**Background**

Members of a model-flying club want a radio-controlled quadcopter that they can build, repair and add to themselves. They like to see the electronics, so these sit under a clear cover in the style of the lid of a disc-spindle box for 120 mm discs. About five are built a year. It is a middle-priced hobby product: good parts are welcome, but there are too few craft to pay back costly tooling.

**Goals**

- Carry a 250 g load, up to 20 mm high and 50 mm wide, under the craft, with total thrust at least twice the laden weight.
- Hover for ten minutes without a load.
- Hold height and position by satellite, and send flight data to a laptop.
- Show the pilot which way it points, also at dusk.
- Let a broken propeller or landing foot be changed at the field with hand tools, and the cover come off without any.

**Constraints**

- Mass ready to fly, without the load: at most 1 kg.
- Everything, with propellers turning and aerial fitted, stays within a circle of 800 mm.
- It flies on the members' lithium packs: 11.1 V, 2.2 Ah, 144 x 38 x 17 mm, 185 g, with rounded sides.
- It is flown from the members' 35 MHz transmitters, up to 150 m away.
- The members' other control boards must fit; they have four M3 holes on a 45 mm square.
- One switch cuts the drives and everything else, and the pack can also be isolated by hand.
- It lands level on grass or hard ground at up to 1 m/s.
- It is used outdoors in dry weather.

The designer's answer:

**What the rotors and the frame must carry**

At the brief's limits the laden craft has a mass of 1.25 kg and weighs 12.3 N. Twice that, shared by four rotors, is 6.1 N each. I design for 6.6 N.

The frame has a second case: a bad landing on one foot. I take twice the weight of the laden craft as I expect to build it, 1.15 kg, which is 23 N at one motor. A level landing at 1 m/s puts 0.5 x 1.15 x 1² / 4 = 0.14 J into each foot.

**Propeller size and arm length**

Ten minutes from a 24.4 Wh pack decides the propeller. With 10-inch propellers I estimate 110 W in a hover, which uses 18.3 Wh, or 75% of the pack. For the same thrust, the power rises as the diameter falls: 8-inch propellers would need about 137 W and give eight minutes on the same charge. At the 800 mm limit, 12-inch propellers would leave only 45 mm between neighbouring discs.

The motors stand 236 mm from the centre. The discs then span 726 mm and leave 80 mm between neighbours, where the aerial can lie. Motors at 190 mm would make a handier craft, but the discs would reach in to 63 mm from the centre and touch the cover.

One arm is the nose and is wrapped in red tape; the other three are black. At dusk a lamp at each tip shows which way the craft points: red at the nose, white at the rear, blue on the left and green on the right. The lamps face outward, and four white ones would look alike. A full pack gives 12.6 V, so 560 ohms for the red lamp and 470 for each of the others hold them to 20 mA.

**Direct drive**

Each rotor needs 0.11 N m at 6,620 rpm, and 0.14 N m at peak. A bought 2212 outrunner of 810 rpm per volt gives 9.55 / 810 = 0.0118 N m per ampere, so full speed takes about 9.3 A plus losses. The 13 A limit gives 0.15 N m before losses. Its back voltage at that speed is 8.2 V, which leaves 2.9 V of the pack's 11.1 V. No reducer is needed. The motor's two 3 x 8 x 4 mm ball bearings carry the shaft, and a circlip and shim under the lower one take the thrust.

A 7075 aluminium driver, held by three M2 screws, carries the propeller on an M5 stud. The clockwise rotors have left-hand threads, so drag tightens every nut.

**Square arms between two plates**

The arms are 10 x 10 x 1 mm tube in 6063-T6. Square tube lies flat between two plates and gives the motor a flat seat; round tube would need saddles at both ends. The weakest section is at the outer hub hole, where the modulus is about 52 mm³:

- At full thrust: 6.6 x 204 / 52 = 26 MPa.
- At 23 N on one foot: 90 MPa, against a yield of about 170 MPa.

An 8 mm tube with the same holes has about 23 mm³ and would bend at 19 N.

Thin tube can't take a screw's clamp across its hollow, so each screw has an aluminium sleeve. At the hub the sleeves are tapped, and their ends are dowels in both plates. At the motor, two M3 x 16 screws pass through the foot, its sleeves and the tube. Only the motor's 16 mm hole pair is used, as the 19 mm pair is wider than the tube.

The plates are 1.5 mm phenolic laminate, which is light and doesn't short a chafed lead. One shape serves above and below.

**The pack, the load and the height of the feet**

The pack is longer than the cover is wide, so it hangs under the hub, along the line of the nose arm. It is wrapped in 6 mm foam and held by two releasable ties that go over the front and rear arms. The same ties take the load. The load adds about 55 mm to the loop, so the tails are cut 70 mm past the head.

The wrapped pack ends 27.3 mm above the ground. A 20 mm load and a 1.2 mm tie leave 6 mm. This sets the feet at 57 mm. They are sprung loops of acetal strip, 9.5 x 2 mm, with slots in the sole that let a straight driver reach the motor screws.

**Four levels of electronics under one lid**

Controllers out on the arms would leave more room in the hub, but would lie open to grass and need long supply leads. I lay the four 46 x 26 mm boards flat on the base, between the arms. Above them, on the 45 mm hole square, come the power board, the flight board on rubber dampers, and the navigation board with its satellite aerial and Bluetooth link. The navigation board is a 100 mm square with its corners cut to 116 mm, which clears the cover's wall by over 2 mm. The satellite aerial clears the ceiling by 2 mm.

The base is printed in PA12. Bushes carry the standoffs' clamp past its 1.5 mm nylon floor. The cover turns under four catches and clicks past a hump behind each lug.

**Switching 52 A with a small toggle**

Four motors at 13 A draw 52 A; the pack is rated for 55 A. A 3 A toggle can't break that, so it works the gates of the power board's main transistors. The main plug is the isolator. Each controller has a 20 A fuse and a keyed plug.

The phase leads drop through slots in the base and run beside each tube under the tape. The pack's leads are tied to the lower plate, so a pull on the plug doesn't reach their solder. They rise to the power board with half a twist, which reduces their field at the compass. The 35 MHz aerial is a spring-wire whip in the gap between the front and left discs.

**Making five a year**

None of the pieces made for it is injection moulded:

- Arms are sawn and drilled in a jig; plates are routed.
- Sleeves, drivers and nuts are turned.
- The base and lamp plugs are printed in nylon powder, which needs no supports under the catches.
- The feet are laser cut and bent hot.
- The cover is vacuum formed in PETG, because a print wouldn't be clear. It needs a hollow forming tool.

Motors, propellers, plugs, ties and fasteners are bought.

**Building and repairing it**

Each arm is finished on the bench with motor, foot, lamp and leads. The arms are dowelled and screwed to the lower plate one by one. Then come the upper plate, base, controllers, power board, flight board and navigation board. The pack is tied on where the craft balances. Propellers go on last, after each motor's direction has been checked.

**Check against the brief**

- Load and thrust: 26.4 N against 11.3 N laden, 2.3 times; the thrust is to be tested.
- Ten-minute hover: 75% of the pack by estimate; to be tested. With the load I expect about seven minutes.
- Mass: not shown. The estimate of 900 g leaves 100 g, and the taller feet below take some of that; the pieces' masses must be summed and the craft weighed before release.
- 800 mm circle: met, 726 mm; the whip reaches 361 mm from the centre.
- Room for the load: met at rest, with 6 mm to the ground; a landing that springs the feet further is to be tested, but at 1 m/s it is missed: stopping 0.14 J in 6 mm takes 2 x 0.14 / 0.006 = 47 N, and an arm bends at 43 N. The feet must be taller and softer, to stop the craft below 43 N; the travel, and the loop's shape and thickness that give it without overstraining the strip, are still to be worked out, and cost a few grams. A load shorter than about 100 mm needs a tray to reach both ties: one of 110 x 50 mm, cut from the plates' laminate and notched for the ties, is to come in the box. It takes 1.5 mm of the 6 mm, which the taller feet must give back.
- Pack and 45 mm hole square: met. The foam's bore is 37.2 x 16.2 mm, to grip the 38 x 17 mm pack, and the stack's M3 studs stand 45 mm apart.
- Height and position hold, data link: to be tested.
- Control at 150 m: to be tested. The whip is far shorter than the 2.1 m quarter wave, so the coil that matches it to the receiver is still to be worked out.
- Heading seen by the pilot: by day, to be tested; at dusk, each arm has a lamp of its own colour, and whether these can be told apart from 150 m is to be tested.
- Field repairs: met. A bar just under 2 mm thick frees a propeller and a hexagon driver frees a foot, though the foot's screws also release the motor and need fresh thread lock.
- Cover without tools: met, by a turn of about 20 degrees.
- One switch and an isolator: met. All current passes the transistors that the toggle turns off, and the main plug pulls apart by hand.
- Landing at 1 m/s: to be tested; with a 20 mm load, missed as above. An arm bends at about 43 N on one foot, so a tilted landing can cost an arm.
- Dry weather: not shown; the motors and hub are open, so rain is excluded, but how hot the controllers get under the cover in full sun is to be measured.
- Cost: not costed.

Three weak spots stay open: I must ask the club about them, and have no answer yet. If it won't take the last, the craft needs more rotors. Changing an arm means taking the hub apart. The pack has no protection circuit and relies on the flight board, which sounds its buzzer at 10.2 V and starts a landing at 9.6 V. And if one motor stops, the craft falls. Two opposite rotors lift 13.2 N at full throttle against 11.3 N laden, too thin a margin to count on a spinning descent, so the instructions forbid flying over or close to people.

The model that follows doesn't have the taller, softer feet, the load tray or the aerial's matching coil yet. I won't release it before they are in and proved, and the lamps' colours can be told apart at dusk from 150 m.

design.py (build123d, millimetres) builds the pieces and their assembly, and ends with product, the parts list, where each made piece names the folder of its shop programs. Its other words: bodies: what moves as one, the first standing still; joins: how the copies of a body hold; joints: a tree, each at 0 in the pose drawn; holds_by: the pair that keeps a setting, or hand, or load; cables: drawn only; order: each copy with the way it comes from, and how far; show: about six seconds of the product at work; in_place: wound, tied or threaded where it sits; yearly: how many are made in a year; spec: the ratings, loads, sizes and flows of such a product; turn: leaves its place by turning; drives: what moves each axis; tools: tool points with their payload; balances: it walks, flies, swims or balances. Part 1 of 2:

FILE: design.py
"""Home-built quadcopter: four square arms, direct-drive outrunners, and its electronics under a disc-spindle cover."""

import math
from functools import cache

from build123d import *


# ---- Axes: the red arm is the nose ----
ROTORS = ["front", "left", "rear", "right"]
ARM_ANGLES = [45, 135, 225, 315]
HANDS = [-1, 1, -1, 1]  # 1 turns anticlockwise from above
BLADE_ANGLES = [-18, -1, -6, 20]
BELL_ANGLES = [-48, -89, -75, -90]
MOTOR_R = 236
ROTOR_RPM = 6620  # at full throttle

# ---- Arm ----
TUBE, TUBE_WALL = 10, 1
ARM_TIP = 260.5
ARM_ROOT, INNER_BOLT_R, M3_HOLE = 5.5, 13, 3.2
SLEEVE_D, SLEEVE_HOLE, SLEEVE_CHAMFER = 4.5, 4.6, 0.2  # a sleeve carries each motor screw's clamp across the hollow tube
ARM_SLEEVE_D, ARM_SLEEVE_HOLE, M3_TAP_DRILL = 6, 6.1, 2.5  # the hub's sleeves are tapped, and their ends are dowels
DOWEL_D, DOWEL_L, DOWEL_CHAMFER, DOWEL_SEAT, DOWEL_HOLE = 4.54, 1.2, 0.3, 4.5, 4.7  # pressed into the tube's reamed floor, sliding in the plates
SHAFT_RELIEF_D = 5
LAMP_LEAD_R, LAMP_LEAD_HOLE = 217, 4  # in the underside
GROMMET_D, GROMMET_BORE, GROMMET_LIP = 6.5, 2.5, 1.2
WRAP_FROM, WRAP_TO, WRAP_T = 62, 206, 0.6
LAP_PITCH, LAP_W, LAP_H, LAP_SLANT = 9.5, 1, 0.15, 12  # the edge of each turn of tape
WRAP_REACH = [9, 9, 9.5, 10.5, 10.5, 10.5, 9.5, 8.5, 8.5, 8.5, 8.5, 8.5, 8.5, 8.5, 8.5, 9, 10]  # from the tube's middle over the leads, at even steps
SPLICE_R, SPLICE_L, SPLICE_D = 90, 16, 3.2  # the lump under the tape
SPLICE_PLACES = [(-6.65, -2.2), (-8.8, 0), (-6.65, 2.2)]
TIE_RS, TIE_W, TIE_T = (208.5, 212), 2.5, 1
TIE_HEAD = (4.7, 3.6, 5)  # across, outward, along the strap

# ---- Foot ----
FOOT_H, FOOT_W, FOOT_T = 57, 9.5, 2
FOOT_CORNERS = [(23.5, FOOT_H, 10), (28, 30, 50), (20.5, 0, 21), (-17.5, 0, 19), (-16.5, FOOT_H, 5)]  # outward of the motor, height, outer radius
FOOT_HOLE, FOOT_GAP = 4.8, 0.6
ACCESS_L, ACCESS_W = 5.5, 3.5  # a slot in the sole passes a straight driver's 3 mm shank to each motor screw

# ---- Tip lamp ----
PLUG_SIDE, PLUG_L, PLUG_BORE, PLUG_RIB = 7.5, 7, 5.7, 1
POST_STEM_D, POST_STEM_L, POST_HEAD_D, POST_HEAD_L, POST_BORE, POST_CHAMFER, POST_BEVEL = 5.4, 9.5, 10, 4, 3.8, 0.3, 1.5
LAMP_D, LAMP_RIM, LAMP_H, LENS_D, LAMP_SEAT_D, LAMP_SEAT = 5.8, 1, 4.8, 4.8, 6, 1.8  # a 5 mm straw-hat LED
LAMP_PITCH, LAMP_PIN, LAMP_PIN_L = 2.54, 0.5, 5  # its pins, soldered and sleeved, lie in the post's bore
LAMP_Z = POST_STEM_L + POST_HEAD_L - LAMP_SEAT

# ---- Motor, 2212 size; heights from its mounting face ----
BELL_D, MOTOR_H = 28.5, 29.5
MOUNT_ALONG, MOUNT_ACROSS, MOUNT_FLOOR = 16, 19, 4  # the 16 x 19 M3 outrunner pattern
MOUNT_FACE_D, MOUNT_D, MOUNT_H = 23, 27.5, 7.4
BEARING_BORE, BEARING_D, BEARING_W, BEARING_SPLIT = 3, 8, 4, 4.6  # 693ZZ
BEARING_ZS = (1.5, 17.5)
STATOR_D, STATOR_H, STATOR_Z, STATOR_BORE, TEETH, TOOTH_W = 22, 12, 7.5, 9.5, 12, 1.8
YOKE_R, SHOE_R, COIL_HEAD = 6.2, 10.1, 2
MAGNETS, MAGNET_H, MAGNET_ARC, AIR_GAP = 14, 10.5, 21, 0.4
RING_Z, RING_H, RING_BORE = 8, 12, 26
BAND_TOP, CAP_TOP_D, CAP_CEILING = 25, 16.5, 25
VENTS = [(10, 6, 0), (10.5, 3.5, 60)]  # radius, diameter and angle of each set of three
SHAFT_BELOW, SHAFT_PILOT = 0.5, 2
SHIM_T, CLIP_T, CLIP_GROOVE_D = 0.3, 0.6, 2.3
BOOT_ANGLE, BOOT_FROM, BOOT_TO, BOOT_W, BOOT_H = -132, 11, 22, 7.4, 3.2

# ---- Propeller, its driver and spinner nut ----
DRIVER_D, DRIVER_T, DRIVER_CHAMFER = 16, 4, 0.3
STUD_D, STUD_L, STUD_PITCH, STUD_THREAD_L, STUD_CHAMFER = 5, 14, 0.8, 7, 0.6  # M5, left-hand on the clockwise rotors so that drag tightens every nut
DRIVER_PCD, M2_HOLE, NOTCH_W, NOTCH_DEPTH = 11, 2.2, 4.2, 2.2
PILOT_D, PILOT_DEPTH = 3.02, 3  # on the motor's 3 mm shaft
PROP_PITCH, ROOT_ANGLE, CAMBER = 4.5 * 25.4, 30, 0.04
HUB_D, HUB_H, HUB_BORE = 12, 8.5, 5.05
BLADE = [  # radius, leading edge, trailing edge, height of the leading edge, thickness
    (3.5, 4, -3.5, 6.5, 4), (10, 6.5, -3, 7.3, 3.4), (18, 8.5, -2.5, 8.1, 2.8), (26, 10, -3.5, 8.6, 2.4), (34, 10.8, -7, 9, 2.1),
    (44, 11.5, -11, 9.1, 1.9), (54, 12.4, -13, 8.9, 1.8), (66, 13, -13.2, 8.5, 1.6), (78, 13, -13, 8.1, 1.5), (90, 12.4, -11.8, 7.8, 1.3),
    (102, 11, -10.3, 7.4, 1.1), (112, 9.4, -8.7, 7.1, 1), (120, 7.5, -6.8, 6.8, 0.9), (124, 6, -5.5, 6.6, 0.8), (127, 3.5, -4.2, 6.3, 0.7)]
NUT_COLLAR_D, NUT_COLLAR_H, NUT_ROOT_D, NUT_ROOT_H, NUT_TIP_D, NUT_H, NUT_DOME_R, NUT_CHAMFER = 12, 1.5, 10.5, 2.2, 6.5, 13.5, 3, 0.3
NUT_TAP_DRILL, NUT_THREAD_L, NUT_DRILL_L = 4.2, 9, 10.5  # past the tap's lead 6.6 of full thread are left, enough for a hub of 7
TOMMY_D, TOMMY_Z = 2, 10.5

# ---- Hub ----
STACK_PITCH = 45
STACK_R = STACK_PITCH / math.sqrt(2)
PLATE_T, PLATE_AF, PLATE_CORNER = 1.5, 90, 6
WINDOW_R, WINDOW_L, WINDOW_W, WINDOW_CORNER = 23, 17, 16, 4
FITTING_R, FITTING_PITCH = 40, 10
BASE_D, BASE_AF, BASE_SEAT = 141, 131, 3
BASE_FLOOR, SPIGOT_R, SPIGOT_T, SPIGOT_H = 1.5, 61.5, 1.3, 5
BUSH_D, BUSH_HOLE, BUSH_FLANGE_D, BUSH_FLANGE_T = 7, 7.6, 10, 0.8  # a bush carries each standoff's clamp past the nylon floor
HEAD_HOLE = 7.6  # over each inner screw's head, which pilots the base
LEAD_HOLE_R, LEAD_HOLE_SIDE, LEAD_HOLE = 52, -9.5, (13.5, 7, 2)  # length, width and corner: an arm's plugs pass through it
CATCH_FROM, CATCH_ARC, CATCH_STOP_ARC = -5, 18, 1.8
CATCH_INNER_R, CATCH_WALL_R, CATCH_OUTER_R, CATCH_SLOT, CATCH_ROOF = 64.7, 67.4, 69, 1.4, 1.2
DETENT_ANGLE, DETENT_BITE, DETENT_D = 10.8, 0.8, 10  # a shallow hump behind each lug

# ---- Cover: the lid of a spindle box for 120 mm discs ----
COVER_H, COVER_T, COVER_TOP_R, COVER_DRAFT = 46, 1.1, 63, 1
COVER_RIM_R = COVER_TOP_R + COVER_H * math.tan(math.radians(COVER_DRAFT))
COVER_TOP = [(0, 0.9), (1.6, 0.9), (2.6, 0.3), (8.6, 0.3), (9.2, 4.2), (17.2, 4.2), (18, 1.2), (20.2, 1.2), (21.2, 0.2), (22.6, 0.2), (23.6, 1.2), (54.8, 1.2), (56, 0)]  # radius, depth under the top
COVER_EDGE = 2
FLANGE_R, FLANGE_T = 64.2, 1  # the flange comes off the tool as thick as the sheet, and is faced to size
LUG_R, LUG_ANGLE, LUG_W, LUG_ROOT = 67, 2.7, 13, 1.6
COVER_HOLE_R, COVER_HOLE_D, COVER_HOLE_ANGLE = 59.5, 2, 69

# ---- Boards ----
BOARD_T = 1.6
STACK_SIDE, STACK_CORNER = 50, 2
STANDOFF_AF, STANDOFF_L, STANDOFF_STUD, STANDOFF_DEPTH, SPACER_L = 5.5, 8, 8, 6, 15
DAMPER_D, DAMPER_H, DAMPER_PLATE, DAMPER_STUD = 7, 10, 1.5, 6  # a spanner takes either hexagon plate, so no torque passes through the rubber
CONTROLLER_L, CONTROLLER_W, CONTROLLER_CORNER, CONTROLLER_R = 46, 26, 2, 41.5
TAPE_L, TAPE_W, TAPE_T, TAPE_CORNER, TAPE_X = 25, 16, 2, 1, -3
PHASE_SOCKET, PHASE_PITCH = (19.3, 0), 3.5  # on the controller
PHASE_PADS = [(PHASE_SOCKET[0], PHASE_SOCKET[1] + k * PHASE_PITCH) for k in (-1, 0, 1)]
FEED_PADS = [(-14.8, -10.2), (-20.2, -10.2)]  # plus and minus on the controller
CONTROLLER_BUS = (-2.8, 9.8)
FEED_SOCKET, FEED_PITCH, FEED_PEGS = (-11.2, -17), 5, [(-5.5, -5), (5.5, -5)]  # on each side of the power board
OUTLET_PADS = [(FEED_SOCKET[0] + k * FEED_PITCH / 2, FEED_SOCKET[1]) for k in (-1, 1)]  # plus and minus
INLET_PADS = [(-3.6, 12), (3.6, 12)]  # plus and minus
INLET_HOLE, FEED_HOLE, PIN_HOLE, PEG_HOLE = 3, 1.75, 1.9, 1  # plated, for the wires' ends and the sockets' pins
SOCKET_EDGE, BUS_SOCKET, LAMP_SOCKET, LINK_SOCKET, SOCKET_H = 21.8, -0.5, 5.9, 13.8, 1.5  # places along a side of the stack
LINK_POLES, NAV_POLES = 6, 8  # the flight board's two white leads differ, so that neither takes the other's socket
NAV_SIDE, NAV_AF = 100, 116
NAV_SOCKET = (36, -12.5)
PATCH_AT, PATCH_SIDE, PATCH_H, PATCH_FEED = (41, 5.5), 25, 4, (2, -1.5)
RADIO_AT, RADIO_L, RADIO_W, RADIO_T, RADIO_SCREW = (-42, 0.5), 40, 15, 0.8, (-45, -16)
SPARE_SCREW = (-2, -27)  # a fixing point for a further module
RECEIVER_AT, RECEIVER_L, RECEIVER_W, RECEIVER_H = (2, 34), 36, 16, 8

# ---- Keyed plugs: XT30 for a controller's supply, MR30 for a motor ----
XT30_W, MR30_W, SHELL_T, SHELL_WALL, SHELL_KEY, PIN_D, PEG_D, PIN_TAIL = 10.2, 11.7, 5.2, 0.6, 1.4, 1.6, 0.8, 2.6
SOCKET_L, NOSE_L, PLUG_BODY_L, CUP_D, CUP_L = 4, 6, 9, 3.2, 2.5
CONTACT_D, CONTACT_L, CONTACT_GRIP, NOSE_PLAY = 2, 5, 0.05, 0.05  # the split pins spring into their sleeves
FEED_SETBACK = 4  # from the angled socket's pins to its body
MATED_L = SOCKET_L + PLUG_BODY_L + CUP_L

# ---- Switch: M6 x 0.75 miniature toggle ----
SWITCH_X, SWITCH_CASE, SWITCH_BUSH_D, SWITCH_BUSH_L, SWITCH_HOLE = -55.5, (13.2, 7.9, 9.7), 6, 9, 6.2
SWITCH_PIVOT, SWITCH_TILT, SWITCH_LEVER, SWITCH_LEVER_D = 6.9, 12.5, 12.6, 2.4
SWITCH_CAP_AT, SWITCH_CAP_D, SWITCH_CAP_L, SWITCH_CAP_BORE = 3.5, 4.5, 10, 2.1
SWITCH_TAGS, SWITCH_TAG_L = (-4.7, 0, 4.7), 4.2  # on, common, off: a toggle closes on the tag opposite its lever, so it is off as drawn
BRACKET_T, BRACKET_W, BRACKET_BEND, BRACKET_LIP, BRACKET_CORNER, BRACKET_HOLE = 2, 30, 2, 5.5, 2, 3.5

# ---- Battery ----
BATTERY_W, BATTERY_H, BATTERY_ANGLE, FOAM_T = 38, 17, 45, 6
BATTERY_L, FOAM_L = 144, 140  # centred under the hub
FOAM_GAP, FOAM_GRIP = 0.5, 0.4  # its seam, and how much closer than the pack it is rolled
FOAM_W, FOAM_H = BATTERY_W - 2 * FOAM_GRIP, BATTERY_H - 2 * FOAM_GRIP
STRAP_R, STRAP_W, STRAP_T, STRAP_HEAD = 48.5, 3.6, 1.2, (6.2, 4.6, 6.4)
BATTERY_LEAD_D = 4
LEAD_TIE_SPAN = 2 * BATTERY_LEAD_D + TIE_T  # between the two holes that the leads' tie passes
PLUG_AT, PLUG_TURN, PLUG_RISE, PLUG_HALF, PLUG_PITCH, PLUG_D = (-71, 13, 27), 50, 14, 13, 6.6, 7
BALANCE_AT, BALANCE_TURN, BALANCE_SIZE, BALANCE_PITCH = (-73, -77, 45), 195, (6, 4, 12), 2.5  # JST XH, four poles

# ---- Whip aerial ----
WHIP_D, WHIP_EYE_R, WHIP_BEND_R, WHIP_DROOP, WHIP_SWING = 0.8, 2.1, 1.6, 6, 1.8
WHIP_ROOT, WHIP_STEM = 10, 66
WHIP_ROD = 226
COIL_R, COIL_TURNS, COIL_PITCH = 1.9, 6, 2.2
BEAD_D = 5

# ---- Fasteners ----
WASHER_T, NUT_M3_H, LOCK_NUT_H, TAG_T, TAG_EYE = 0.5, 2.4, 4, 0.3, 10.5
SCREW_FLANGE_D, SCREW_FLANGE_T, HUB_SCREW_L, MOTOR_SCREW_L = 6.9, 0.7, 6, 16  # ISO 7380-2 M3
WHIP_TAG_ANGLE = -60

# ---- Levels above the floor ----
Z_ARM = FOOT_H + TUBE / 2
Z_MOTOR = FOOT_H + TUBE
Z_PROP = Z_MOTOR + MOTOR_H + DRIVER_T
Z_LOWER = FOOT_H - PLATE_T
Z_BASE = Z_MOTOR + PLATE_T
Z_DECK = Z_BASE + BASE_FLOOR
Z_CONTROLLER = Z_DECK + TAPE_T
Z_POWER = Z_DECK + BUSH_FLANGE_T + STANDOFF_L
Z_FLIGHT = Z_POWER + BOARD_T + DAMPER_H
Z_NAV = Z_FLIGHT + BOARD_T + SPACER_L
Z_NAV_TOP = Z_NAV + BOARD_T
Z_BATTERY = Z_LOWER - FOAM_T - FOAM_H / 2

UP = (Align.CENTER, Align.CENTER, Align.MIN)
DOWN = (Align.CENTER, Align.CENTER, Align.MAX)
OUTWARD = (Align.MIN, Align.CENTER, Align.CENTER)


def turned_section(*points):
    """Half a section, (radius, height), to revolve about z."""
    with BuildSketch(Plane.XZ) as section:
        Polygon(*points, align=None)
    return section.sketch


def ring_section(inner_r, outer_r, bottom, top, angle=0):
    return turned_section((inner_r, bottom), (outer_r, bottom), (outer_r, top), (inner_r, top)).rotate(Axis.Z, angle)


# ---- Frame ----
HUB_HOLES, MOTOR_HOLES = [INNER_BOLT_R, STACK_R], [MOTOR_R - MOUNT_ALONG / 2, MOTOR_R + MOUNT_ALONG / 2]
ARM_SLEEVE_L, FOOT_SLEEVE_L = TUBE + 2 * DOWEL_L, TUBE - TUBE_WALL + FOOT_T
ARM_SLEEVE_SHOULDERS = (DOWEL_L + TUBE_WALL, DOWEL_L + TUBE)
LEAD_TIE = Pos(-FITTING_PITCH, FITTING_R) * Rot(0, 0, ARM_ANGLES[1]) * Pos(0, LEAD_TIE_SPAN / 2)  # beside the left arm, from a spare fitting hole


def make_arm():
    with BuildPart() as arm:
        with BuildSketch(Plane.YZ.offset(ARM_ROOT)):
            Rectangle(TUBE, TUBE)
            Rectangle(TUBE - 2 * TUBE_WALL, TUBE - 2 * TUBE_WALL, mode=Mode.SUBTRACT)
        extrude(amount=ARM_TIP - ARM_ROOT)
        with Locations(*[(r, 0, TUBE / 2) for r in HUB_HOLES]):  # the hub's sleeves are pressed in from above
            CounterBoreHole(DOWEL_SEAT / 2, ARM_SLEEVE_HOLE / 2, TUBE / 2)
        with Locations(*[Plane((r, 0, -TUBE / 2), z_dir=(0, 0, -1)) for r in MOTOR_HOLES]):  # the foot's go in from below
            CounterBoreHole(M3_HOLE / 2, SLEEVE_HOLE / 2, TUBE / 2)
        with Locations((MOTOR_R, 0, TUBE / 2)):
            Hole(SHAFT_RELIEF_D / 2, TUBE / 2)
        with Locations(Plane((LAMP_LEAD_R, 0, -TUBE / 2), z_dir=(0, 0, -1))):
            Hole(LAMP_LEAD_HOLE / 2, TUBE / 2)
    return arm.part


def make_arm_sleeve():
    """Dowels an arm to both hub plates, carries the clamp across the tube, and takes a screw from each side."""
    (lower, upper), dowel, body, c, d = ARM_SLEEVE_SHOULDERS, DOWEL_D / 2, ARM_SLEEVE_D / 2, SLEEVE_CHAMFER, DOWEL_CHAMFER
    with BuildPart() as sleeve:
        revolve(turned_section((0, 0), (dowel - d, 0), (dowel, d), (dowel, lower), (body - c, lower), (body, lower + c), (body, upper - c), (body - c, upper),
                               (dowel, upper), (dowel, ARM_SLEEVE_L - d), (dowel - d, ARM_SLEEVE_L), (0, ARM_SLEEVE_L)))
        Hole(1.5)
    return sleeve.part


def make_foot_sleeve():
    with BuildPart() as sleeve:
        revolve(ring_section(M3_HOLE / 2, SLEEVE_D / 2, 0, FOOT_SLEEVE_L))
        chamfer(sleeve.edges().filter_by(GeomType.CIRCLE).group_by(SortBy.RADIUS)[-1], SLEEVE_CHAMFER)
    return sleeve.part


def make_base_bush():
    bore, shank, flange, top, c = M3_HOLE / 2, BUSH_D / 2, BUSH_FLANGE_D / 2, BASE_FLOOR + BUSH_FLANGE_T, SLEEVE_CHAMFER
    with BuildPart() as bush:
        revolve(turned_section((bore, 0), (shank - c, 0), (shank, c), (shank, BASE_FLOOR), (flange, BASE_FLOOR), (flange, top - c), (flange - c, top), (bore, top)))
    return bush.part


def make_hub_plate():
    with BuildPart() as plate:
        with BuildSketch() as outline:
            RegularPolygon(PLATE_AF / 2, 8, major_radius=False, rotation=22.5)
            fillet(outline.vertices(), PLATE_CORNER)
            with PolarLocations(WINDOW_R, 4):
                RectangleRounded(WINDOW_L, WINDOW_W, WINDOW_CORNER, mode=Mode.SUBTRACT)
        extrude(amount=PLATE_T)
        for r in HUB_HOLES:
            with PolarLocations(r, 4, ARM_ANGLES[0]):
                Hole(DOWEL_HOLE / 2)
        with PolarLocations(FITTING_R, 4), GridLocations(0, FITTING_PITCH, 1, 3):
            Hole(M3_HOLE / 2)
        with Locations(LEAD_TIE * Pos(0, LEAD_TIE_SPAN / 2)):
            Hole(M3_HOLE / 2)
    return plate.part


def access_places():
    """Where each motor screw's axis crosses the sole: the corner, its bend's centre, and the angle outward from the bend's lowest point."""
    for k, neighbour, side in ((2, 1, 1), (3, 4, -1)):
        (x, _, radius), (x_above, z_above, _) = FOOT_CORNERS[k], FOOT_CORNERS[neighbour]
        centre = x - side * radius * math.tan(math.atan2(z_above, side * (x_above - x)) / 2)
        yield k, (centre, 0, radius), math.degrees(math.asin((side * MOUNT_ALONG / 2 - centre) / (radius - FOOT_T / 2)))


def make_foot():
    with BuildPart() as foot:
        with BuildSketch(Plane.XZ) as loop:
            Polygon(*[corner[:2] for corner in reversed(FOOT_CORNERS)], align=None)
            for x, z, radius in FOOT_CORNERS:
                fillet(loop.vertices().sort_by_distance((x, z, 0))[0], radius)
            offset(amount=-FOOT_T, mode=Mode.SUBTRACT)
            with Locations((0, FOOT_H)):
                Rectangle(FOOT_GAP, 4 * FOOT_T, mode=Mode.SUBTRACT)  # the strip's ends meet under the motor
        extrude(amount=FOOT_W / 2, both=True)
        with Locations((0, 0, FOOT_H)), GridLocations(MOUNT_ALONG, 0, 2, 1):
            Hole(FOOT_HOLE / 2, FOOT_T)
        with BuildSketch(*[Plane(Pos(centre) * Rot(0, -angle, 0) * Pos(0, 0, FOOT_T / 2 - centre[2])) for _, centre, angle in access_places()]):
            SlotOverall(ACCESS_L, ACCESS_W)
        extrude(amount=FOOT_T, both=True, mode=Mode.SUBTRACT)
    return foot.part


def make_base():
    slot_top = BASE_SEAT + CATCH_SLOT
    with BuildPart() as base:
        revolve(turned_section((0, 0), (BASE_D / 2, 0), (BASE_D / 2, BASE_SEAT - 0.6), (BASE_D / 2 - 0.6, BASE_SEAT), (SPIGOT_R, BASE_SEAT),
                               (SPIGOT_R, SPIGOT_H - 0.5), (SPIGOT_R - 0.4, SPIGOT_H), (SPIGOT_R - SPIGOT_T, SPIGOT_H), (SPIGOT_R - SPIGOT_T, BASE_FLOOR), (0, BASE_FLOOR)))
        Box(BASE_AF, BASE_AF, SPIGOT_H, align=UP, mode=Mode.INTERSECT)
        for angle in ARM_ANGLES:  # a bayonet catch over each arm: wall, roof and end stop
            revolve(ring_section(CATCH_WALL_R, CATCH_OUTER_R, BASE_SEAT, slot_top, angle + CATCH_FROM), revolution_arc=CATCH_ARC)
            revolve(ring_section(CATCH_INNER_R, CATCH_OUTER_R, slot_top, slot_top + CATCH_ROOF, angle + CATCH_FROM), revolution_arc=CATCH_ARC)
            revolve(ring_section(FLANGE_R + LUG_ROOT, CATCH_WALL_R, BASE_SEAT, slot_top, angle + CATCH_FROM), revolution_arc=CATCH_STOP_ARC)
        with BuildSketch(Plane.XY.offset(BASE_SEAT)):
            with PolarLocations(LUG_R - DETENT_BITE + DETENT_D / 2, 4, ARM_ANGLES[0] + DETENT_ANGLE):
                Circle(DETENT_D / 2)
            Circle(CATCH_WALL_R, mode=Mode.INTERSECT)
        extrude(amount=CATCH_SLOT)
        with BuildSketch():
            with PolarLocations(WINDOW_R, 4):  # for leads and cooling air
                RectangleRounded(WINDOW_L, WINDOW_W, WINDOW_CORNER)
            with PolarLocations(INNER_BOLT_R, 4, ARM_ANGLES[0]):
                Circle(HEAD_HOLE / 2)
            with PolarLocations(STACK_R, 4, ARM_ANGLES[0]):
                Circle(BUSH_HOLE / 2)
            with PolarLocations(LEAD_HOLE_R, 4, ARM_ANGLES[0]), Locations((0, LEAD_HOLE_SIDE)):
                RectangleRounded(*LEAD_HOLE)
        extrude(amount=BASE_FLOOR, mode=Mode.SUBTRACT)
    return base.part


def cover_section(inset):
    """All that lies under the cover's outer face, or under a face set in from it."""
    line = [Vector(r, COVER_H - depth) for r, depth in COVER_TOP] + [Vector(COVER_TOP_R, COVER_H), Vector(COVER_RIM_R, 0)]
    ways = [(b - a).normalized() for a, b in zip(line, line[1:])]
    corners = []
    for point, a, b in zip(line[1:], ways, ways[1:]):
        convex = a.cross(b).Z < 0
        radius = (COVER_EDGE if point.X == COVER_TOP_R else 1.2) - inset if convex else 0.3 + inset
        corners.append((point + Vector(a.Y + b.Y, -a.X - b.X) * inset / (1 + a.dot(b)), radius))
    with BuildSketch(Plane.XZ) as section:
        Polygon((0, 0), (COVER_RIM_R - inset, 0), *[point for point, _ in reversed(corners)], (0, line[0].Y - inset), align=None)
        for point, radius in corners:
            fillet(section.vertices().sort_by_distance(point)[0], radius)
    return section.sketch


def cover_flange():
    """The flange as trimmed: a narrow lip and four bayonet lugs."""
    with BuildSketch() as flange:
        Circle(FLANGE_R)
        with PolarLocations(0, 4, ARM_ANGLES[0] + LUG_ANGLE):
            Rectangle(LUG_R + 1, LUG_W, align=(Align.MIN, Align.CENTER))
        Circle(LUG_R, mode=Mode.INTERSECT)
        fillet([v for v in flange.vertices() if abs(Vector(v).length - FLANGE_R) < 0.01], LUG_ROOT)
    return flange.sketch


def make_cover():
    with BuildPart() as cover:
        revolve(cover_section(0))
        extrude(cover_flange(), FLANGE_T)
        revolve(cover_section(COVER_T), mode=Mode.SUBTRACT)
        fillet(cover.faces().sort_by(Axis.Z)[0].inner_wires()[0].edges(), COVER_T)
        with Locations((0, 0, COVER_H)), PolarLocations(COVER_HOLE_R, 3, COVER_HOLE_ANGLE):
            Hole(COVER_HOLE_D / 2, 2 * COVER_T)
    return cover.part


BRACKET_AXIS = Z_ARM - Z_LOWER  # the switch's height over the bracket's bolting face
BRACKET_END = -FITTING_R + BRACKET_LIP


def make_switch_bracket():
    wall, top = SWITCH_X - BRACKET_T, BRACKET_AXIS + BRACKET_LIP
    with BuildPart() as bracket:
        with BuildSketch(Plane.XZ) as angle:
            Polygon((wall, -BRACKET_T), (BRACKET_END, -BRACKET_T), (BRACKET_END, 0), (SWITCH_X, 0), (SWITCH_X, top), (wall, top), align=None)
            fillet(angle.vertices().sort_by_distance((SWITCH_X, 0, 0))[0], BRACKET_BEND)
            fillet(angle.vertices().sort_by_distance((wall, -BRACKET_T, 0))[0], BRACKET_BEND + BRACKET_T)
        extrude(amount=BRACKET_W / 2, both=True)
        fillet(bracket.edges().filter_by(Axis.Z).group_by(Axis.X)[-1] + bracket.edges().filter_by(Axis.X).group_by(Axis.Z)[-1], BRACKET_CORNER)
        with Locations((-FITTING_R, 0, 0)), GridLocations(0, 2 * FITTING_PITCH, 1, 2):
            Hole(BRACKET_HOLE / 2)
        with Locations(Plane((SWITCH_X, 0, BRACKET_AXIS), z_dir=(1, 0, 0))):
            Hole(SWITCH_HOLE / 2, BRACKET_T)
    return bracket.part


def wrap_section(x, reach, grow):
    """The tape's outline round the tube and the leads at its side."""
    half, leads = TUBE / 2 + 0.02, reach - TUBE / 2 - 1.5
    with BuildSketch(Plane.YZ.offset(x)) as section:
        Polygon((half, -half), (half, half), (-half, half), (-reach, min(leads, 3.4)), (-reach, -min(leads, 3.4)), (-half, -half), align=None)
        fillet(section.vertices().group_by(Axis.X)[0], 2)
        if grow:
            offset(amount=grow)
    return section.sketch


def make_arm_wrap():
    """Turns of tape, drawn as one skin with a slanting ring for the edge of each turn."""
    length = WRAP_TO - WRAP_FROM
    skin = lambda grow: [wrap_section(WRAP_FROM + k * length / (len(WRAP_REACH) - 1), reach, grow) for k, reach in enumerate(WRAP_REACH)]
    with BuildPart() as wrap:
        loft(skin(WRAP_T + LAP_H))
        with BuildSketch(), Locations((WRAP_FROM + length / 2, 0)), GridLocations(LAP_PITCH, 0, int(length / LAP_PITCH) - 1, 1):
            Rectangle(LAP_W, 3 * TUBE, rotation=-LAP_SLANT)
        extrude(amount=TUBE, both=True, mode=Mode.INTERSECT)
        loft(skin(WRAP_T))
        loft(skin(0), mode=Mode.SUBTRACT)
    return wrap.part


def make_lead_splice():
    """The motor's three short leads, soldered to their extensions in shrink sleeves."""
    with BuildPart() as splice:
        with BuildSketch(Plane.YZ), Locations(*SPLICE_PLACES):
            Circle(SPLICE_D / 2)
        extrude(amount=SPLICE_L)
    return splice.part


def make_arm_tie():
    with BuildPart() as tie:
        with Locations((0, TUBE / 2 + TIE_HEAD[1] / 2, TUBE / 2 + TIE_T - TIE_HEAD[2] / 2)):
            Box(*TIE_HEAD)
        fillet(tie.edges().filter_by(Axis.Y), 0.8)
        with BuildSketch(Plane.YZ):
            RectangleRounded(TUBE + 2 * TIE_T, TUBE + 2 * TIE_T, TIE_T)
            Rectangle(TUBE, TUBE, mode=Mode.SUBTRACT)
        extrude(amount=TIE_W / 2, both=True)
    return tie.part


def make_lead_tie():
    """Lashes the battery leads to the lower plate, so that a pull on the plug doesn't reach their solder."""
    with BuildSketch(Plane.YZ) as inside:
        with Locations((0, -PLATE_T)):
            Rectangle(2 * BATTERY_LEAD_D, PLATE_T + BATTERY_LEAD_D, align=(Align.CENTER, Align.MIN))
        fillet(inside.vertices().group_by(Axis.Y)[-1], BATTERY_LEAD_D / 2)
    with BuildPart() as tie:
        with BuildSketch(Plane.YZ):
            add(inside.sketch_local)
            offset(amount=TIE_T)
            add(inside.sketch_local, mode=Mode.SUBTRACT)
        extrude(amount=TIE_W / 2, both=True)
        with Locations((0, 0, -PLATE_T)):
            Box(TIE_HEAD[0], TIE_HEAD[2], TIE_HEAD[1], align=DOWN)
    return tie.part


# ---- Tip lamp ----
def make_lamp_plug():
    with BuildPart() as plug:
        Box(PLUG_SIDE, PLUG_SIDE, PLUG_L, align=UP)
        chamfer(plug.edges().group_by(Axis.Z)[0], 0.5)
        for plane in (Plane.XZ, Plane.YZ):  # ribs centre it in the tube and crush if it is tight; glue fills the rest
            with BuildSketch(plane) as ribs:
                Rectangle(TUBE - 2 * TUBE_WALL, PLUG_L, align=(Align.CENTER, Align.MIN))
                chamfer(ribs.vertices().group_by(Axis.Y)[0], 1.5)
            extrude(amount=PLUG_RIB / 2, both=True)
        Hole(PLUG_BORE / 2)
    return plug.part


def make_grommet():
    bore, neck, lip = GROMMET_BORE / 2, LAMP_LEAD_HOLE / 2, GROMMET_D / 2
    with BuildPart() as grommet:
        for bottom in (0, -TUBE_WALL - GROMMET_LIP):
            revolve(ring_section(bore, lip, bottom, bottom + GROMMET_LIP))
        fillet(grommet.edges().filter_by(GeomType.CIRCLE).group_by(SortBy.RADIUS)[-1], 0.4 * GROMMET_LIP)
        revolve(ring_section(bore, neck, -TUBE_WALL, 0))
    return grommet.part


def make_lamp_post():
    stem, head, top, c = POST_STEM_D / 2, POST_HEAD_D / 2, POST_STEM_L + POST_HEAD_L, POST_CHAMFER
    with BuildPart() as post:
        revolve(turned_section((POST_BORE / 2, 0), (stem - c, 0), (stem, c), (stem, POST_STEM_L), (head - POST_BEVEL, POST_STEM_L), (head, POST_STEM_L + POST_BEVEL),
                               (head, top - c), (head - c, top), (LAMP_SEAT_D / 2, top), (LAMP_SEAT_D / 2, LAMP_Z), (POST_BORE / 2, LAMP_Z)))
    return post.part


def make_lamp():
    with BuildPart() as lamp:
        Cylinder(LAMP_D / 2, LAMP_RIM, align=UP)
        Cylinder(LENS_D / 2, LAMP_H - LENS_D / 2, align=UP)
        with Locations((0, 0, LAMP_H - LENS_D / 2)):
            Sphere(LENS_D / 2, arc_size1=0, align=UP)
        with GridLocations(0, LAMP_PITCH, 1, 2):
            Box(LAMP_PIN, LAMP_PIN, LAMP_PIN_L, align=DOWN)
    return lamp.part


# ---- Motor ----
MOUNT_HOLES = [(MOUNT_ALONG / 2, 0), (-MOUNT_ALONG / 2, 0), (0, MOUNT_ACROSS / 2), (0, -MOUNT_ACROSS / 2)]
TUBE_TOP = BEARING_ZS[1] + BEARING_W


def make_motor_base():
    seat, shoulder, tube, rim = BEARING_D / 2, BEARING_D / 2 - 0.8, STATOR_BORE / 2, MOUNT_D / 2
    lower = BEARING_ZS[0] + BEARING_W
    with BuildPart() as base:
        revolve(turned_section((seat, 0), (MOUNT_FACE_D / 2, 0), (rim, MOUNT_FLOOR), (rim, MOUNT_H), (rim - 1, MOUNT_H), (rim - 1, MOUNT_FLOOR), (tube, MOUNT_FLOOR),
                               (tube, TUBE_TOP), (seat, TUBE_TOP), (seat, BEARING_ZS[1]), (shoulder, BEARING_ZS[1]), (shoulder, lower), (seat, lower)))
        with Locations(*MOUNT_HOLES):
            Cylinder(1.5, MOUNT_FLOOR, align=UP, mode=Mode.SUBTRACT)
        with PolarLocations(MOUNT_ALONG / 2, 4, 45):
            Cylinder(2, MOUNT_FLOOR, align=UP, mode=Mode.SUBTRACT)  # air inlets
        with Locations((0, 0, MOUNT_FLOOR)), PolarLocations(rim, 1, BOOT_ANGLE):
            Box(5, BOOT_W, MOUNT_H, align=UP, mode=Mode.SUBTRACT)
    return base.part


def make_motor_boot():
    with BuildPart() as boot:
        with BuildSketch(Plane.YZ.offset(BOOT_FROM)), Locations((0, MOUNT_FLOOR + BOOT_H / 2)):
            SlotOverall(BOOT_W, BOOT_H)
        extrude(amount=BOOT_TO - BOOT_FROM)
    return boot.part


def make_motor_stator():
    with BuildPart() as stator:
        with BuildSketch(Plane.XY.offset(STATOR_Z)):
            Circle(STATOR_D / 2)
            Circle(SHOE_R, mode=Mode.SUBTRACT)
            with PolarLocations(SHOE_R, TEETH, 180 / TEETH):
                Rectangle(3, 1.2, mode=Mode.SUBTRACT)  # slot mouths
            Circle(YOKE_R)
            with PolarLocations(YOKE_R - 0.5, TEETH):
                Rectangle(SHOE_R - YOKE_R + 1, TOOTH_W, align=(Align.MIN, Align.CENTER))
            Circle(STATOR_BORE / 2, mode=Mode.SUBTRACT)
        extrude(amount=STATOR_H)
    return stator.part


def make_motor_winding():
    with BuildPart() as winding:
        revolve(ring_section(YOKE_R + 0.1, SHOE_R - 0.1, STATOR_Z - COIL_HEAD, STATOR_Z + STATOR_H + COIL_HEAD))
        chamfer(winding.edges().filter_by(GeomType.CIRCLE), 0.8)
        with Locations((0, 0, STATOR_Z)):
            with PolarLocations(SHOE_R - 2, TEETH):
                Box(6, TOOTH_W, STATOR_H, align=UP, mode=Mode.SUBTRACT)
            with PolarLocations(SHOE_R - 2, TEETH, 180 / TEETH):
                Box(6, 0.4, STATOR_H + COIL_HEAD, align=UP, mode=Mode.SUBTRACT)  # twelve coils, linked underneath
    return winding.part


def make_sleeve(bore, outside, height):
    """Bearing rings, flux ring, shim and washers."""
    with BuildPart() as sleeve:
        revolve(ring_section(bore / 2, outside / 2, 0, height))
    return sleeve.part


def make_motor_magnet():
    top = RING_Z + RING_H - 1
    with BuildPart() as magnet:
        revolve(ring_section(STATOR_D / 2 + AIR_GAP, RING_BORE / 2, top - MAGNET_H, top), revolution_arc=MAGNET_ARC)
    return magnet.part


def make_motor_cap():
    bell, spigot, seat, bore = BELL_D / 2, RING_BORE / 2, RING_Z + RING_H, BEARING_BORE / 2
    with BuildPart() as cap:
        revolve(turned_section((bore, TUBE_TOP), (2.2, TUBE_TOP), (2.2, TUBE_TOP + 0.5), (3.5, TUBE_TOP + 0.5), (3.5, CAP_CEILING), (9, CAP_CEILING),
                               (spigot - 1, CAP_CEILING - 1.5), (spigot - 1, seat - 1), (spigot, seat - 1), (spigot, seat), (bell, seat), (bell, BAND_TOP - 0.5),
                               (bell - 0.6, BAND_TOP + 0.5), (CAP_TOP_D / 2, MOTOR_H), (bore, MOTOR_H)))
        with Locations((0, 0, MOTOR_H)):
            for radius, diameter, angle in VENTS:
                with PolarLocations(radius, 3, angle):
                    Hole(diameter / 2, MOTOR_H - CAP_CEILING + 2)
            with PolarLocations(DRIVER_PCD / 2, 3):
                Hole(1, MOTOR_H - CAP_CEILING)
    return cap.part


Z_CLIP = BEARING_ZS[0] - SHIM_T - CLIP_T


def make_motor_shaft():
    with BuildPart() as shaft:
        with Locations((0, 0, -SHAFT_BELOW)):
            Cylinder(BEARING_BORE / 2, SHAFT_BELOW + MOTOR_H + SHAFT_PILOT, align=UP)
        chamfer(shaft.edges().filter_by(GeomType.CIRCLE), 0.3)
        revolve(ring_section(CLIP_GROOVE_D / 2, BEARING_BORE, Z_CLIP, Z_CLIP + CLIP_T), mode=Mode.SUBTRACT)
    return shaft.part


def make_motor_clip():
    with BuildPart() as clip:
        revolve(ring_section(CLIP_GROOVE_D / 2, BEARING_BORE - 0.2, Z_CLIP, Z_CLIP + CLIP_T), revolution_arc=290)
    return clip.part


# ---- Rotor ----
def make_prop_driver():
    flange, stud, top, c = DRIVER_D / 2, STUD_D / 2, DRIVER_T + STUD_L, DRIVER_CHAMFER
    with BuildPart() as driver:
        revolve(turned_section((PILOT_D / 2 + c, 0), (flange - c, 0), (flange, c), (flange, DRIVER_T - c), (flange - c, DRIVER_T), (stud, DRIVER_T),
                               (stud, top - STUD_CHAMFER), (stud - STUD_CHAMFER, top), (0, top), (0, PILOT_DEPTH), (PILOT_D / 2, PILOT_DEPTH), (PILOT_D / 2, c)))
        with BuildSketch(Plane.XY.offset(DRIVER_T)), PolarLocations(DRIVER_PCD / 2 + NOTCH_W / 2, 3):
            SlotCenterToCenter(NOTCH_W, NOTCH_W)
        extrude(amount=-NOTCH_DEPTH, mode=Mode.SUBTRACT)
        with PolarLocations(DRIVER_PCD / 2, 3):
            Hole(M2_HOLE / 2)
    return driver.part


def blade_section(radius, leading, trailing, height, thickness):
    """A cambered aerofoil, set at the angle that the pitch gives at this radius."""
    slope = min(PROP_PITCH / (2 * math.pi * radius), math.tan(math.radians(ROOT_ANGLE)))
    nose = Vector(leading, height)
    chord = Vector(trailing - leading, (trailing - leading) * slope)
    lift = Vector(chord.Y, -chord.X).normalized()

    def skin(side):
        return [nose + chord * u + lift * (4 * CAMBER * chord.length * u * (1 - u) + side * 1.3 * thickness * math.sqrt(u) * (1 - u)) for u in (0, 0.04, 0.15, 0.35, 0.6, 0.8, 1)]

    with BuildSketch(Plane.YZ.offset(radius)) as section:
        with BuildLine():
            Spline(skin(1))
            Spline(skin(-1))
        make_face()
    return section.sketch


def make_propeller(hand):
    with BuildPart() as propeller:
        blade = loft([blade_section(*row) for row in BLADE])
        add(blade.rotate(Axis.Z, 180))
        Cylinder(HUB_D / 2, HUB_H, align=UP)
        with Locations(Plane(origin=(0, 0, 0), z_dir=(0, 0, -1))):
            CounterSinkHole(HUB_BORE / 2, HUB_BORE / 2 + 0.4, counter_sink_angle=90)
        if hand < 0:
            mirror(about=Plane.XZ, mode=Mode.REPLACE)
    return propeller.part


def make_spinner_nut():
    with BuildPart() as nut:
        with BuildSketch(Plane.XZ) as section:
            Polygon((0, 0), (NUT_COLLAR_D / 2 - NUT_CHAMFER, 0), (NUT_COLLAR_D / 2, NUT_CHAMFER), (NUT_COLLAR_D / 2, NUT_COLLAR_H), (NUT_ROOT_D / 2, NUT_ROOT_H),
                    (NUT_TIP_D / 2, NUT_H), (0, NUT_H), align=None)
            fillet(section.vertices().sort_by_distance((NUT_TIP_D / 2, NUT_H, 0))[0], NUT_DOME_R)
        revolve()
        revolve(turned_section((0, 0), (NUT_TAP_DRILL / 2, 0), (NUT_TAP_DRILL / 2, NUT_DRILL_L), (0, NUT_DRILL_L + 0.3 * NUT_TAP_DRILL)), mode=Mode.SUBTRACT)
        Cylinder(STUD_D / 2, NUT_THREAD_L, align=UP, mode=Mode.SUBTRACT)
        with Locations(Plane.YZ.shift_origin((0, 0, TOMMY_Z))):
            Hole(TOMMY_D / 2)
    return nut.part


# ---- Boards and modules ----
def make_stack_board():
    with BuildPart() as board:
        with BuildSketch():
            RectangleRounded(STACK_SIDE, STACK_SIDE, STACK_CORNER)
            with GridLocations(STACK_PITCH, STACK_PITCH, 2, 2):
                Circle(M3_HOLE / 2, mode=Mode.SUBTRACT)
        extrude(amount=BOARD_T)
    return board.part


def make_power_board():
    """Switches the battery and shares it, the controllers' bus and the lamp outputs among the four arms."""
    with BuildPart() as board:
        add(make_stack_board())
        with Locations(*INLET_PADS):
            Hole(INLET_HOLE / 2)
        with PolarLocations(0, 4), Locations(*OUTLET_PADS):
            Hole(PIN_HOLE / 2)
        with PolarLocations(0, 4), Locations(FEED_SOCKET), Locations(*FEED_PEGS):
            Hole(PEG_HOLE / 2)
    return board.part


def make_flight_board():
    return make_stack_board()


def make_motor_controller():
    with BuildPart() as board:
        with BuildSketch():
            RectangleRounded(CONTROLLER_L, CONTROLLER_W, CONTROLLER_CORNER)
        extrude(amount=BOARD_T)
        with Locations(*FEED_PADS):
            Hole(FEED_HOLE / 2)
        with Locations(*PHASE_PADS):
            Hole(PIN_HOLE / 2)
    return board.part


def make_navigation_board():
    with BuildPart() as board:
        with BuildSketch():
            Rectangle(NAV_SIDE, NAV_SIDE, rotation=45)
            Rectangle(NAV_AF, NAV_AF, mode=Mode.INTERSECT)
        extrude(amount=BOARD_T)
        with GridLocations(STACK_PITCH, STACK_PITCH, 2, 2):
            Hole(M3_HOLE / 2)
        with Locations(SPARE_SCREW, RADIO_SCREW):
            Hole(M3_HOLE / 2)
    return board.part


def make_foam_tape():
    with BuildPart() as tape:
        with BuildSketch():
            RectangleRounded(TAPE_L, TAPE_W, TAPE_CORNER)
        extrude(amount=TAPE_T)
    return tape.part


def make_patch_antenna():
    with BuildPart() as patch:
        Box(PATCH_SIDE, PATCH_SIDE, PATCH_H - 0.2, align=UP)
        fillet(patch.edges().filter_by(Axis.Z), 2)
        Box(PATCH_SIDE - 4, PATCH_SIDE - 4, PATCH_H, align=UP)  # silver electrode
        with Locations((*PATCH_FEED, PATCH_H)):
            Cone(1.2, 0.6, 0.6, align=UP)  # feed pin
    return patch.part


def make_radio_module():
    with BuildPart() as radio:
        Box(RADIO_W, RADIO_L, RADIO_T, align=UP)
        with Locations((0, 12, RADIO_T)):
            Box(11, 12, 1.4, align=UP)
        with Locations((0, -2, RADIO_T)):
            Box(8, 8, 1, align=UP)
        with Locations((4, -12, RADIO_T)):
            Box(3, 7, 1.2, align=UP)  # chip aerial
        with Locations(Vector(RADIO_SCREW) - Vector(RADIO_AT)):
            Hole(M3_HOLE / 2)
    return radio.part


def make_receiver():
    with BuildPart() as receiver:
        Box(RECEIVER_L, RECEIVER_W, RECEIVER_H, align=DOWN)
        fillet(receiver.edges().filter_by(Axis.X).group_by(Axis.Z)[0], 1.5)
    return receiver.part


# ---- Keyed plugs: the socket's back lies on the plane given, and the plug comes down on it ----
def shell_section(plane, width, inset=0):
    """Two cut corners let the plug in one way only."""
    with BuildSketch(plane) as section:
        Rectangle(width - 2 * inset, SHELL_T - 2 * inset)
        chamfer(section.vertices().group_by(Axis.X)[-1], SHELL_KEY - inset / 2)
    return section.sketch


def make_socket_body(plane, width, pitch, poles):
    with BuildPart() as body:
        extrude(shell_section(plane, width), SOCKET_L)
        extrude(shell_section(plane.offset(SOCKET_L), width, SHELL_WALL + NOSE_PLAY), NOSE_L)
        with Locations(plane.offset(SOCKET_L + NOSE_L)), GridLocations(pitch, 0, poles, 1):
            Hole(CONTACT_D / 2, NOSE_L)
    return body.part


def make_keyed_plug(plane, width, pitch, poles):
    with BuildPart() as plug:
        extrude(shell_section(plane.offset(SOCKET_L), width), PLUG_BODY_L)
        extrude(shell_section(plane.offset(SOCKET_L), width, SHELL_WALL), NOSE_L, mode=Mode.SUBTRACT)
        with Locations(plane.offset(SOCKET_L + NOSE_L)), GridLocations(pitch, 0, poles, 1):
            Cylinder((CONTACT_D + CONTACT_GRIP) / 2, CONTACT_L, align=DOWN)
        with Locations(plane.offset(SOCKET_L + PLUG_BODY_L)), GridLocations(pitch, 0, poles, 1):
            Cylinder(CUP_D / 2, CUP_L, align=UP)
    return plug.part


FEED_PLANE, PHASE_PLANE = Plane.XZ.offset(FEED_SETBACK).shift_origin((0, -FEED_SETBACK, SHELL_T / 2)), Plane.XY.rotated((0, 0, 90))


def make_feed_socket():
    with BuildPart() as socket:
        add(make_socket_body(FEED_PLANE, XT30_W, FEED_PITCH, 2))
        with Locations((0, 0, SHELL_T / 2)), GridLocations(FEED_PITCH, 0, 2, 1):
            Box(PIN_D, FEED_SETBACK, PIN_D, align=(Align.CENTER, Align.MAX, Align.CENTER))
            with Locations((0, 0, PIN_D / 2)):
                Cylinder(PIN_D / 2, (SHELL_T + PIN_D) / 2 + PIN_TAIL, align=DOWN)
        with Locations(*FEED_PEGS):
            Box(2, 2, SHELL_T / 2, align=UP)
            Cylinder(PEG_D / 2, PIN_TAIL, align=DOWN)
    return socket.part


def make_phase_socket():
    with BuildPart() as socket:
        add(make_socket_body(PHASE_PLANE, MR30_W, PHASE_PITCH, 3))
        with GridLocations(0, PHASE_PITCH, 1, 3):
            Cylinder(PIN_D / 2, PIN_TAIL, align=DOWN)
    return socket.part

# ---- Switch: its lever points along z and swings along x ----
def make_switch_body():
    with BuildPart() as body:
        Box(*SWITCH_CASE, align=DOWN)
        with Locations(*[(x, 0, -SWITCH_CASE[2]) for x in SWITCH_TAGS]):
            Box(0.8, 2, SWITCH_TAG_L, align=DOWN)
        Cylinder(SWITCH_BUSH_D / 2, SWITCH_BUSH_L, align=UP)
        with Locations((0, 0, SWITCH_BUSH_L)):
            Hole(2.2, 4.5)
    return body.part


def make_switch_lever():
    with BuildPart() as lever:
        Cylinder(SWITCH_LEVER_D / 2, SWITCH_LEVER, align=UP)
        Sphere(2.15)
    return lever.part


def make_switch_cap():
    with BuildPart() as cap:
        Cylinder(SWITCH_CAP_D / 2, SWITCH_CAP_L, align=UP)
        fillet(cap.edges().group_by(Axis.Z)[-1], 1.8)
        Cylinder(SWITCH_CAP_BORE / 2, SWITCH_LEVER - SWITCH_CAP_AT, align=UP, mode=Mode.SUBTRACT)
    return cap.part


# ---- Battery ----
def make_battery():
    with BuildPart() as battery:
        with BuildSketch(Plane.YZ):
            SlotOverall(BATTERY_W, BATTERY_H)
        extrude(amount=BATTERY_L / 2, both=True)
        fillet(battery.faces().filter_by(Axis.X).edges(), 1.5)
    return battery.part


def make_battery_foam():
    with BuildPart() as foam:
        with BuildSketch(Plane.YZ):
            SlotOverall(FOAM_W + 2 * FOAM_T, FOAM_H + 2 * FOAM_T)
            SlotOverall(FOAM_W, FOAM_H, mode=Mode.SUBTRACT)
            Rectangle(FOAM_GAP, FOAM_H + FOAM_T, align=(Align.CENTER, Align.MIN), mode=Mode.SUBTRACT)  # the seam lies against the hub
        extrude(amount=FOAM_L / 2, both=True)
    return foam.part


def make_battery_tie():
    """Pulled tight round the foam and over the arm; the foam's dent under it is left out."""
    radius, flank, top = FOAM_H / 2 + FOAM_T, (FOAM_W - FOAM_H) / 2, Z_MOTOR - Z_BATTERY
    with BuildSketch(Plane.YZ) as inside:
        with BuildLine():
            flat = Line((-flank, -radius), (flank, -radius))
            reach = Vector(TUBE / 2 - flank, top)
            sweep_angle = 90 + math.degrees(math.atan2(reach.Y, reach.X) - math.acos(radius / reach.length))
            round_side = JernArc(flat @ 1, flat % 1, radius, sweep_angle)
            slant = Line(round_side @ 1, (TUBE / 2, top))
            mirror([round_side, slant], Plane.YZ)
            Line((TUBE / 2, top), (-TUBE / 2, top))
        make_face()
    with BuildSketch(Plane.YZ) as outside:
        add(inside.sketch_local)
        offset(amount=STRAP_T)
    with BuildPart() as tie:
        extrude(outside.sketch, STRAP_W / 2, both=True)
        middle, way = slant @ 0.45, slant % 0
        with Locations(Plane((0, middle.X, middle.Y), x_dir=(1, 0, 0), z_dir=(0, way.Y, -way.X))):
            Box(STRAP_HEAD[0], STRAP_HEAD[2], STRAP_HEAD[1], align=UP)
        extrude(inside.sketch, STRAP_W / 2, both=True, mode=Mode.SUBTRACT)
    return tie.part


def make_battery_plug():
    """A mated, polarised pair of 4 mm bullet housings."""
    with BuildPart() as plug:
        with BuildSketch(Plane.YZ), GridLocations(PLUG_PITCH, 0, 2, 1):
            Circle(PLUG_D / 2)
        extrude(amount=PLUG_HALF, both=True)
        with BuildSketch(Plane.YZ), GridLocations(PLUG_PITCH, 0, 2, 1):
            Circle(PLUG_D / 2 + 0.4)
        extrude(amount=PLUG_HALF / 2)
    return plug.part


def make_balance_plug():
    with BuildPart() as plug:
        Box(*BALANCE_SIZE, align=OUTWARD)
        with Locations(*[(BALANCE_SIZE[0] / 2 + 1, BALANCE_SIZE[1] / 2, (k - 1.5) * BALANCE_PITCH) for k in range(4)]):
            Box(2.5, 1.6, 1.2, mode=Mode.SUBTRACT)
    return plug.part


# ---- Whip aerial: feed, turn about the wire, or bend (angle, radius, pitch) ----
WHIP_STEPS = [("FEED", 1), ("BEND", 135, WHIP_EYE_R, 0), ("BEND", 135, WHIP_EYE_R, 0), ("FEED", WHIP_ROOT), ("TURN", 90), ("BEND", WHIP_DROOP, 20, 0), ("FEED", WHIP_STEM),
              ("TURN", -90), ("BEND", 90, WHIP_BEND_R, 0), ("TURN", 90), ("BEND", 360 * COIL_TURNS, COIL_R, COIL_PITCH), ("TURN", 90), ("BEND", 90, WHIP_BEND_R, 0), ("FEED", WHIP_ROD)]
WHIP_START = (Vector(-1, WHIP_EYE_R, WHIP_D / 2), Vector(1, 0, 0), Vector(0, -1, 0))  # point, heading, side of the first bend


@cache
def whip_path():
    point, heading, toward = WHIP_START
    edges = []
    for word, amount, *bend in WHIP_STEPS:
        axis = heading.cross(toward)
        if word == "TURN":
            toward = toward.rotate(Axis((0, 0, 0), heading), amount)
            continue
        if word == "FEED":
            edges.append(Edge.make_line(point, point + heading * amount))
        else:
            radius, pitch = bend
            plane = Plane(point + toward * radius, x_dir=-toward, z_dir=axis)
            edges.append(plane * Edge.make_helix(pitch, pitch * amount / 360, radius) if pitch else Edge.make_circle(radius, plane, 0, amount))
            heading, toward = (v.rotate(Axis((0, 0, 0), axis), amount) for v in (heading, toward))
        point = edges[-1] @ 1
    return edges


def make_whip():
    with BuildPart() as whip:
        for edge in whip_path():
            with BuildSketch(Plane(edge @ 0, z_dir=edge % 0)):
                Circle(WHIP_D / 2)
            sweep(path=edge, is_frenet=edge.geom_type == GeomType.BSPLINE)
            if edge.geom_type == GeomType.BSPLINE:
                with Locations(edge @ 0, edge @ 1):
                    Sphere(WHIP_D / 2 + 0.05)
    return whip.part


def make_bead():
    with BuildPart() as bead:
        Sphere(BEAD_D / 2)
        Cylinder(WHIP_D / 2 + 0.05, BEAD_D, align=DOWN, mode=Mode.SUBTRACT)
    return bead.part


# ---- Fasteners ----
def make_screw(d, length, head_d, head_h, key, dome=0, flanged=False):
    """ISO 4762 cap screw; with a dome, ISO 7380 button head, plain or flanged, or ISO 7045 pan head."""
    with BuildPart() as screw:
        Cylinder(head_d / 2, head_h, align=UP)
        fillet(screw.edges().group_by(Axis.Z)[-1], dome or 0.1 * d)
        if flanged:
            Cylinder(SCREW_FLANGE_D / 2, SCREW_FLANGE_T, align=UP)
        Cylinder(d / 2, length, align=DOWN)
        chamfer(screw.edges().group_by(Axis.Z)[0], 0.12 * d)
        with BuildSketch(Plane.XY.offset(head_h)):
            if key:
                RegularPolygon(key / 2, 6, major_radius=False)
            else:
                Rectangle(d, 0.7)
                Rectangle(0.7, d)
        extrude(amount=-0.55 * head_h, mode=Mode.SUBTRACT)
    return screw.part


def make_hexagon(d, across, height, collar=0):
    """A nut; with a collar, an ISO 10511 lock nut."""
    with BuildPart() as nut:
        with BuildSketch():
            RegularPolygon(across / 2, 6, major_radius=False)
        extrude(amount=height)
        revolve(turned_section((0, 0), (across / 2, 0), (0.6 * across, 0.06 * across), (0.6 * across, height - 0.06 * across), (across / 2, height), (0, height)), mode=Mode.INTERSECT)
        if collar:
            Cylinder(0.47 * across, collar, align=UP)
            fillet(nut.edges().group_by(Axis.Z)[-1], 0.4)
        Hole(d / 2)
    return nut.part


def make_standoff(length, stud=0):
    with BuildPart() as standoff:
        Cylinder(0.59 * STANDOFF_AF, length, align=UP)
        chamfer(standoff.edges().filter_by(GeomType.CIRCLE), 0.08 * STANDOFF_AF)
        with BuildSketch():
            RegularPolygon(STANDOFF_AF / 2, 6, major_radius=False, rotation=30)
        extrude(amount=length, mode=Mode.INTERSECT)
        with Locations((0, 0, length)):
            Hole(1.5, STANDOFF_DEPTH if stud else length)
        if stud:
            Cylinder(1.5, stud, align=DOWN)
    return standoff.part


def make_damper():
    with BuildPart() as damper:
        Cylinder(DAMPER_D / 2 - 0.1, DAMPER_H, align=UP)
        with BuildSketch(Plane.XY, Plane.XY.offset(DAMPER_H - DAMPER_PLATE)):
            RegularPolygon(DAMPER_D / 2, 6, major_radius=False)
        extrude(amount=DAMPER_PLATE)
        with Locations((0, 0, -DAMPER_STUD)):
            Cylinder(1.5, DAMPER_H + 2 * DAMPER_STUD, align=UP)
    return damper.part


def make_solder_tag():
    with BuildPart() as tag:
        with BuildSketch():
            Circle(2.75)
            SlotCenterPoint((TAG_EYE / 2, 0), (TAG_EYE, 0), 3)
            Circle(M3_HOLE / 2, mode=Mode.SUBTRACT)
            with Locations((TAG_EYE, 0)):
                Circle(0.7, mode=Mode.SUBTRACT)
        extrude(amount=TAG_T)
    return tag.part


# ---- Places ----
FLIP = Rot(180, 0, 0)
ARMS = [Rot(0, 0, angle) * Pos(0, 0, Z_ARM) for angle in ARM_ANGLES]
SIDES = [Rot(0, 0, angle + 45) for angle in ARM_ANGLES]  # the side of the hub from which each arm is fed is -y here
CONTROLLERS = [side * Pos(0, -CONTROLLER_R, Z_CONTROLLER) for side in SIDES]
PHASE_SOCKETS = [board * Pos(*PHASE_SOCKET, BOARD_T) for board in CONTROLLERS]
FEED_SOCKETS = [side * Pos(*FEED_SOCKET, Z_POWER + BOARD_T) for side in SIDES]
MOTORS = [arm * Pos(MOTOR_R, 0, TUBE / 2) for arm in ARMS]
BELLS = [Pos(motor.position) * Rot(0, 0, angle) for motor, angle in zip(MOTORS, BELL_ANGLES)]
PROPS = [Pos(motor.position.X, motor.position.Y, Z_PROP) * Rot(0, 0, angle) for motor, angle in zip(MOTORS, BLADE_ANGLES)]
SPINNERS = [prop * Pos(0, 0, HUB_H) * Rot(0, 0, -60) for prop in PROPS]
TIPS = [arm * Pos(ARM_TIP - PLUG_L, 0, 0) * Rot(0, 90, 0) for arm in ARMS]
MOTOR_SCREWS = [arm * Pos(r, 0, -TUBE / 2 - FOOT_T) * FLIP for arm in ARMS for r in MOTOR_HOLES]
ARM_TIES = [Pos(TIE_RS[0], 0, 0), Pos(TIE_RS[1], 0, 0) * Rot(0, 180, 0)]  # one head up, one down
INNER_BOLTS = [Rot(0, 0, angle) * Pos(INNER_BOLT_R, 0, 0) for angle in ARM_ANGLES]
POSTS = [Rot(0, 0, angle) * Pos(STACK_R, 0, 0) for angle in ARM_ANGLES]
ARM_ROOTS = [place for pair in zip(INNER_BOLTS, POSTS) for place in pair]
BRACKET_SCREWS = [Pos(-FITTING_R, y, 0) for y in (-FITTING_PITCH, FITTING_PITCH)]
SWITCH = Plane((SWITCH_X, 0, Z_ARM), x_dir=(0, -1, 0), z_dir=(-1, 0, 0)).location
LEVER = SWITCH * Pos(0, 0, SWITCH_PIVOT) * Rot(0, -SWITCH_TILT, 0)
BATTERY = Rot(0, 0, BATTERY_ANGLE) * Pos(0, 0, Z_BATTERY)
PLUG = Pos(PLUG_AT) * Rot(0, 0, PLUG_TURN) * Rot(0, -PLUG_RISE, 0)
BALANCE = Pos(BALANCE_AT) * Rot(0, 0, BALANCE_TURN) * Pos(-BALANCE_SIZE[0] / 2, 0, 0)
WHIP_SCREW = Pos(0, FITTING_R, FOOT_H)
WHIP = WHIP_SCREW * Rot(0, 0, WHIP_SWING)
WHIP_TAG = WHIP_SCREW * Pos(0, 0, WHIP_D) * Rot(0, 0, WHIP_TAG_ANGLE)
RECEIVER = Pos(*RECEIVER_AT, Z_NAV - TAPE_T)

if __name__ == "__main__":
    arm, plate, foot, wrap, tie, splice = make_arm(), make_hub_plate(), make_foot(), make_arm_wrap(), make_arm_tie(), make_lead_splice()
    lamp_plug, lamp_post, lamp, grommet = make_lamp_plug(), make_lamp_post(), make_lamp(), make_grommet()
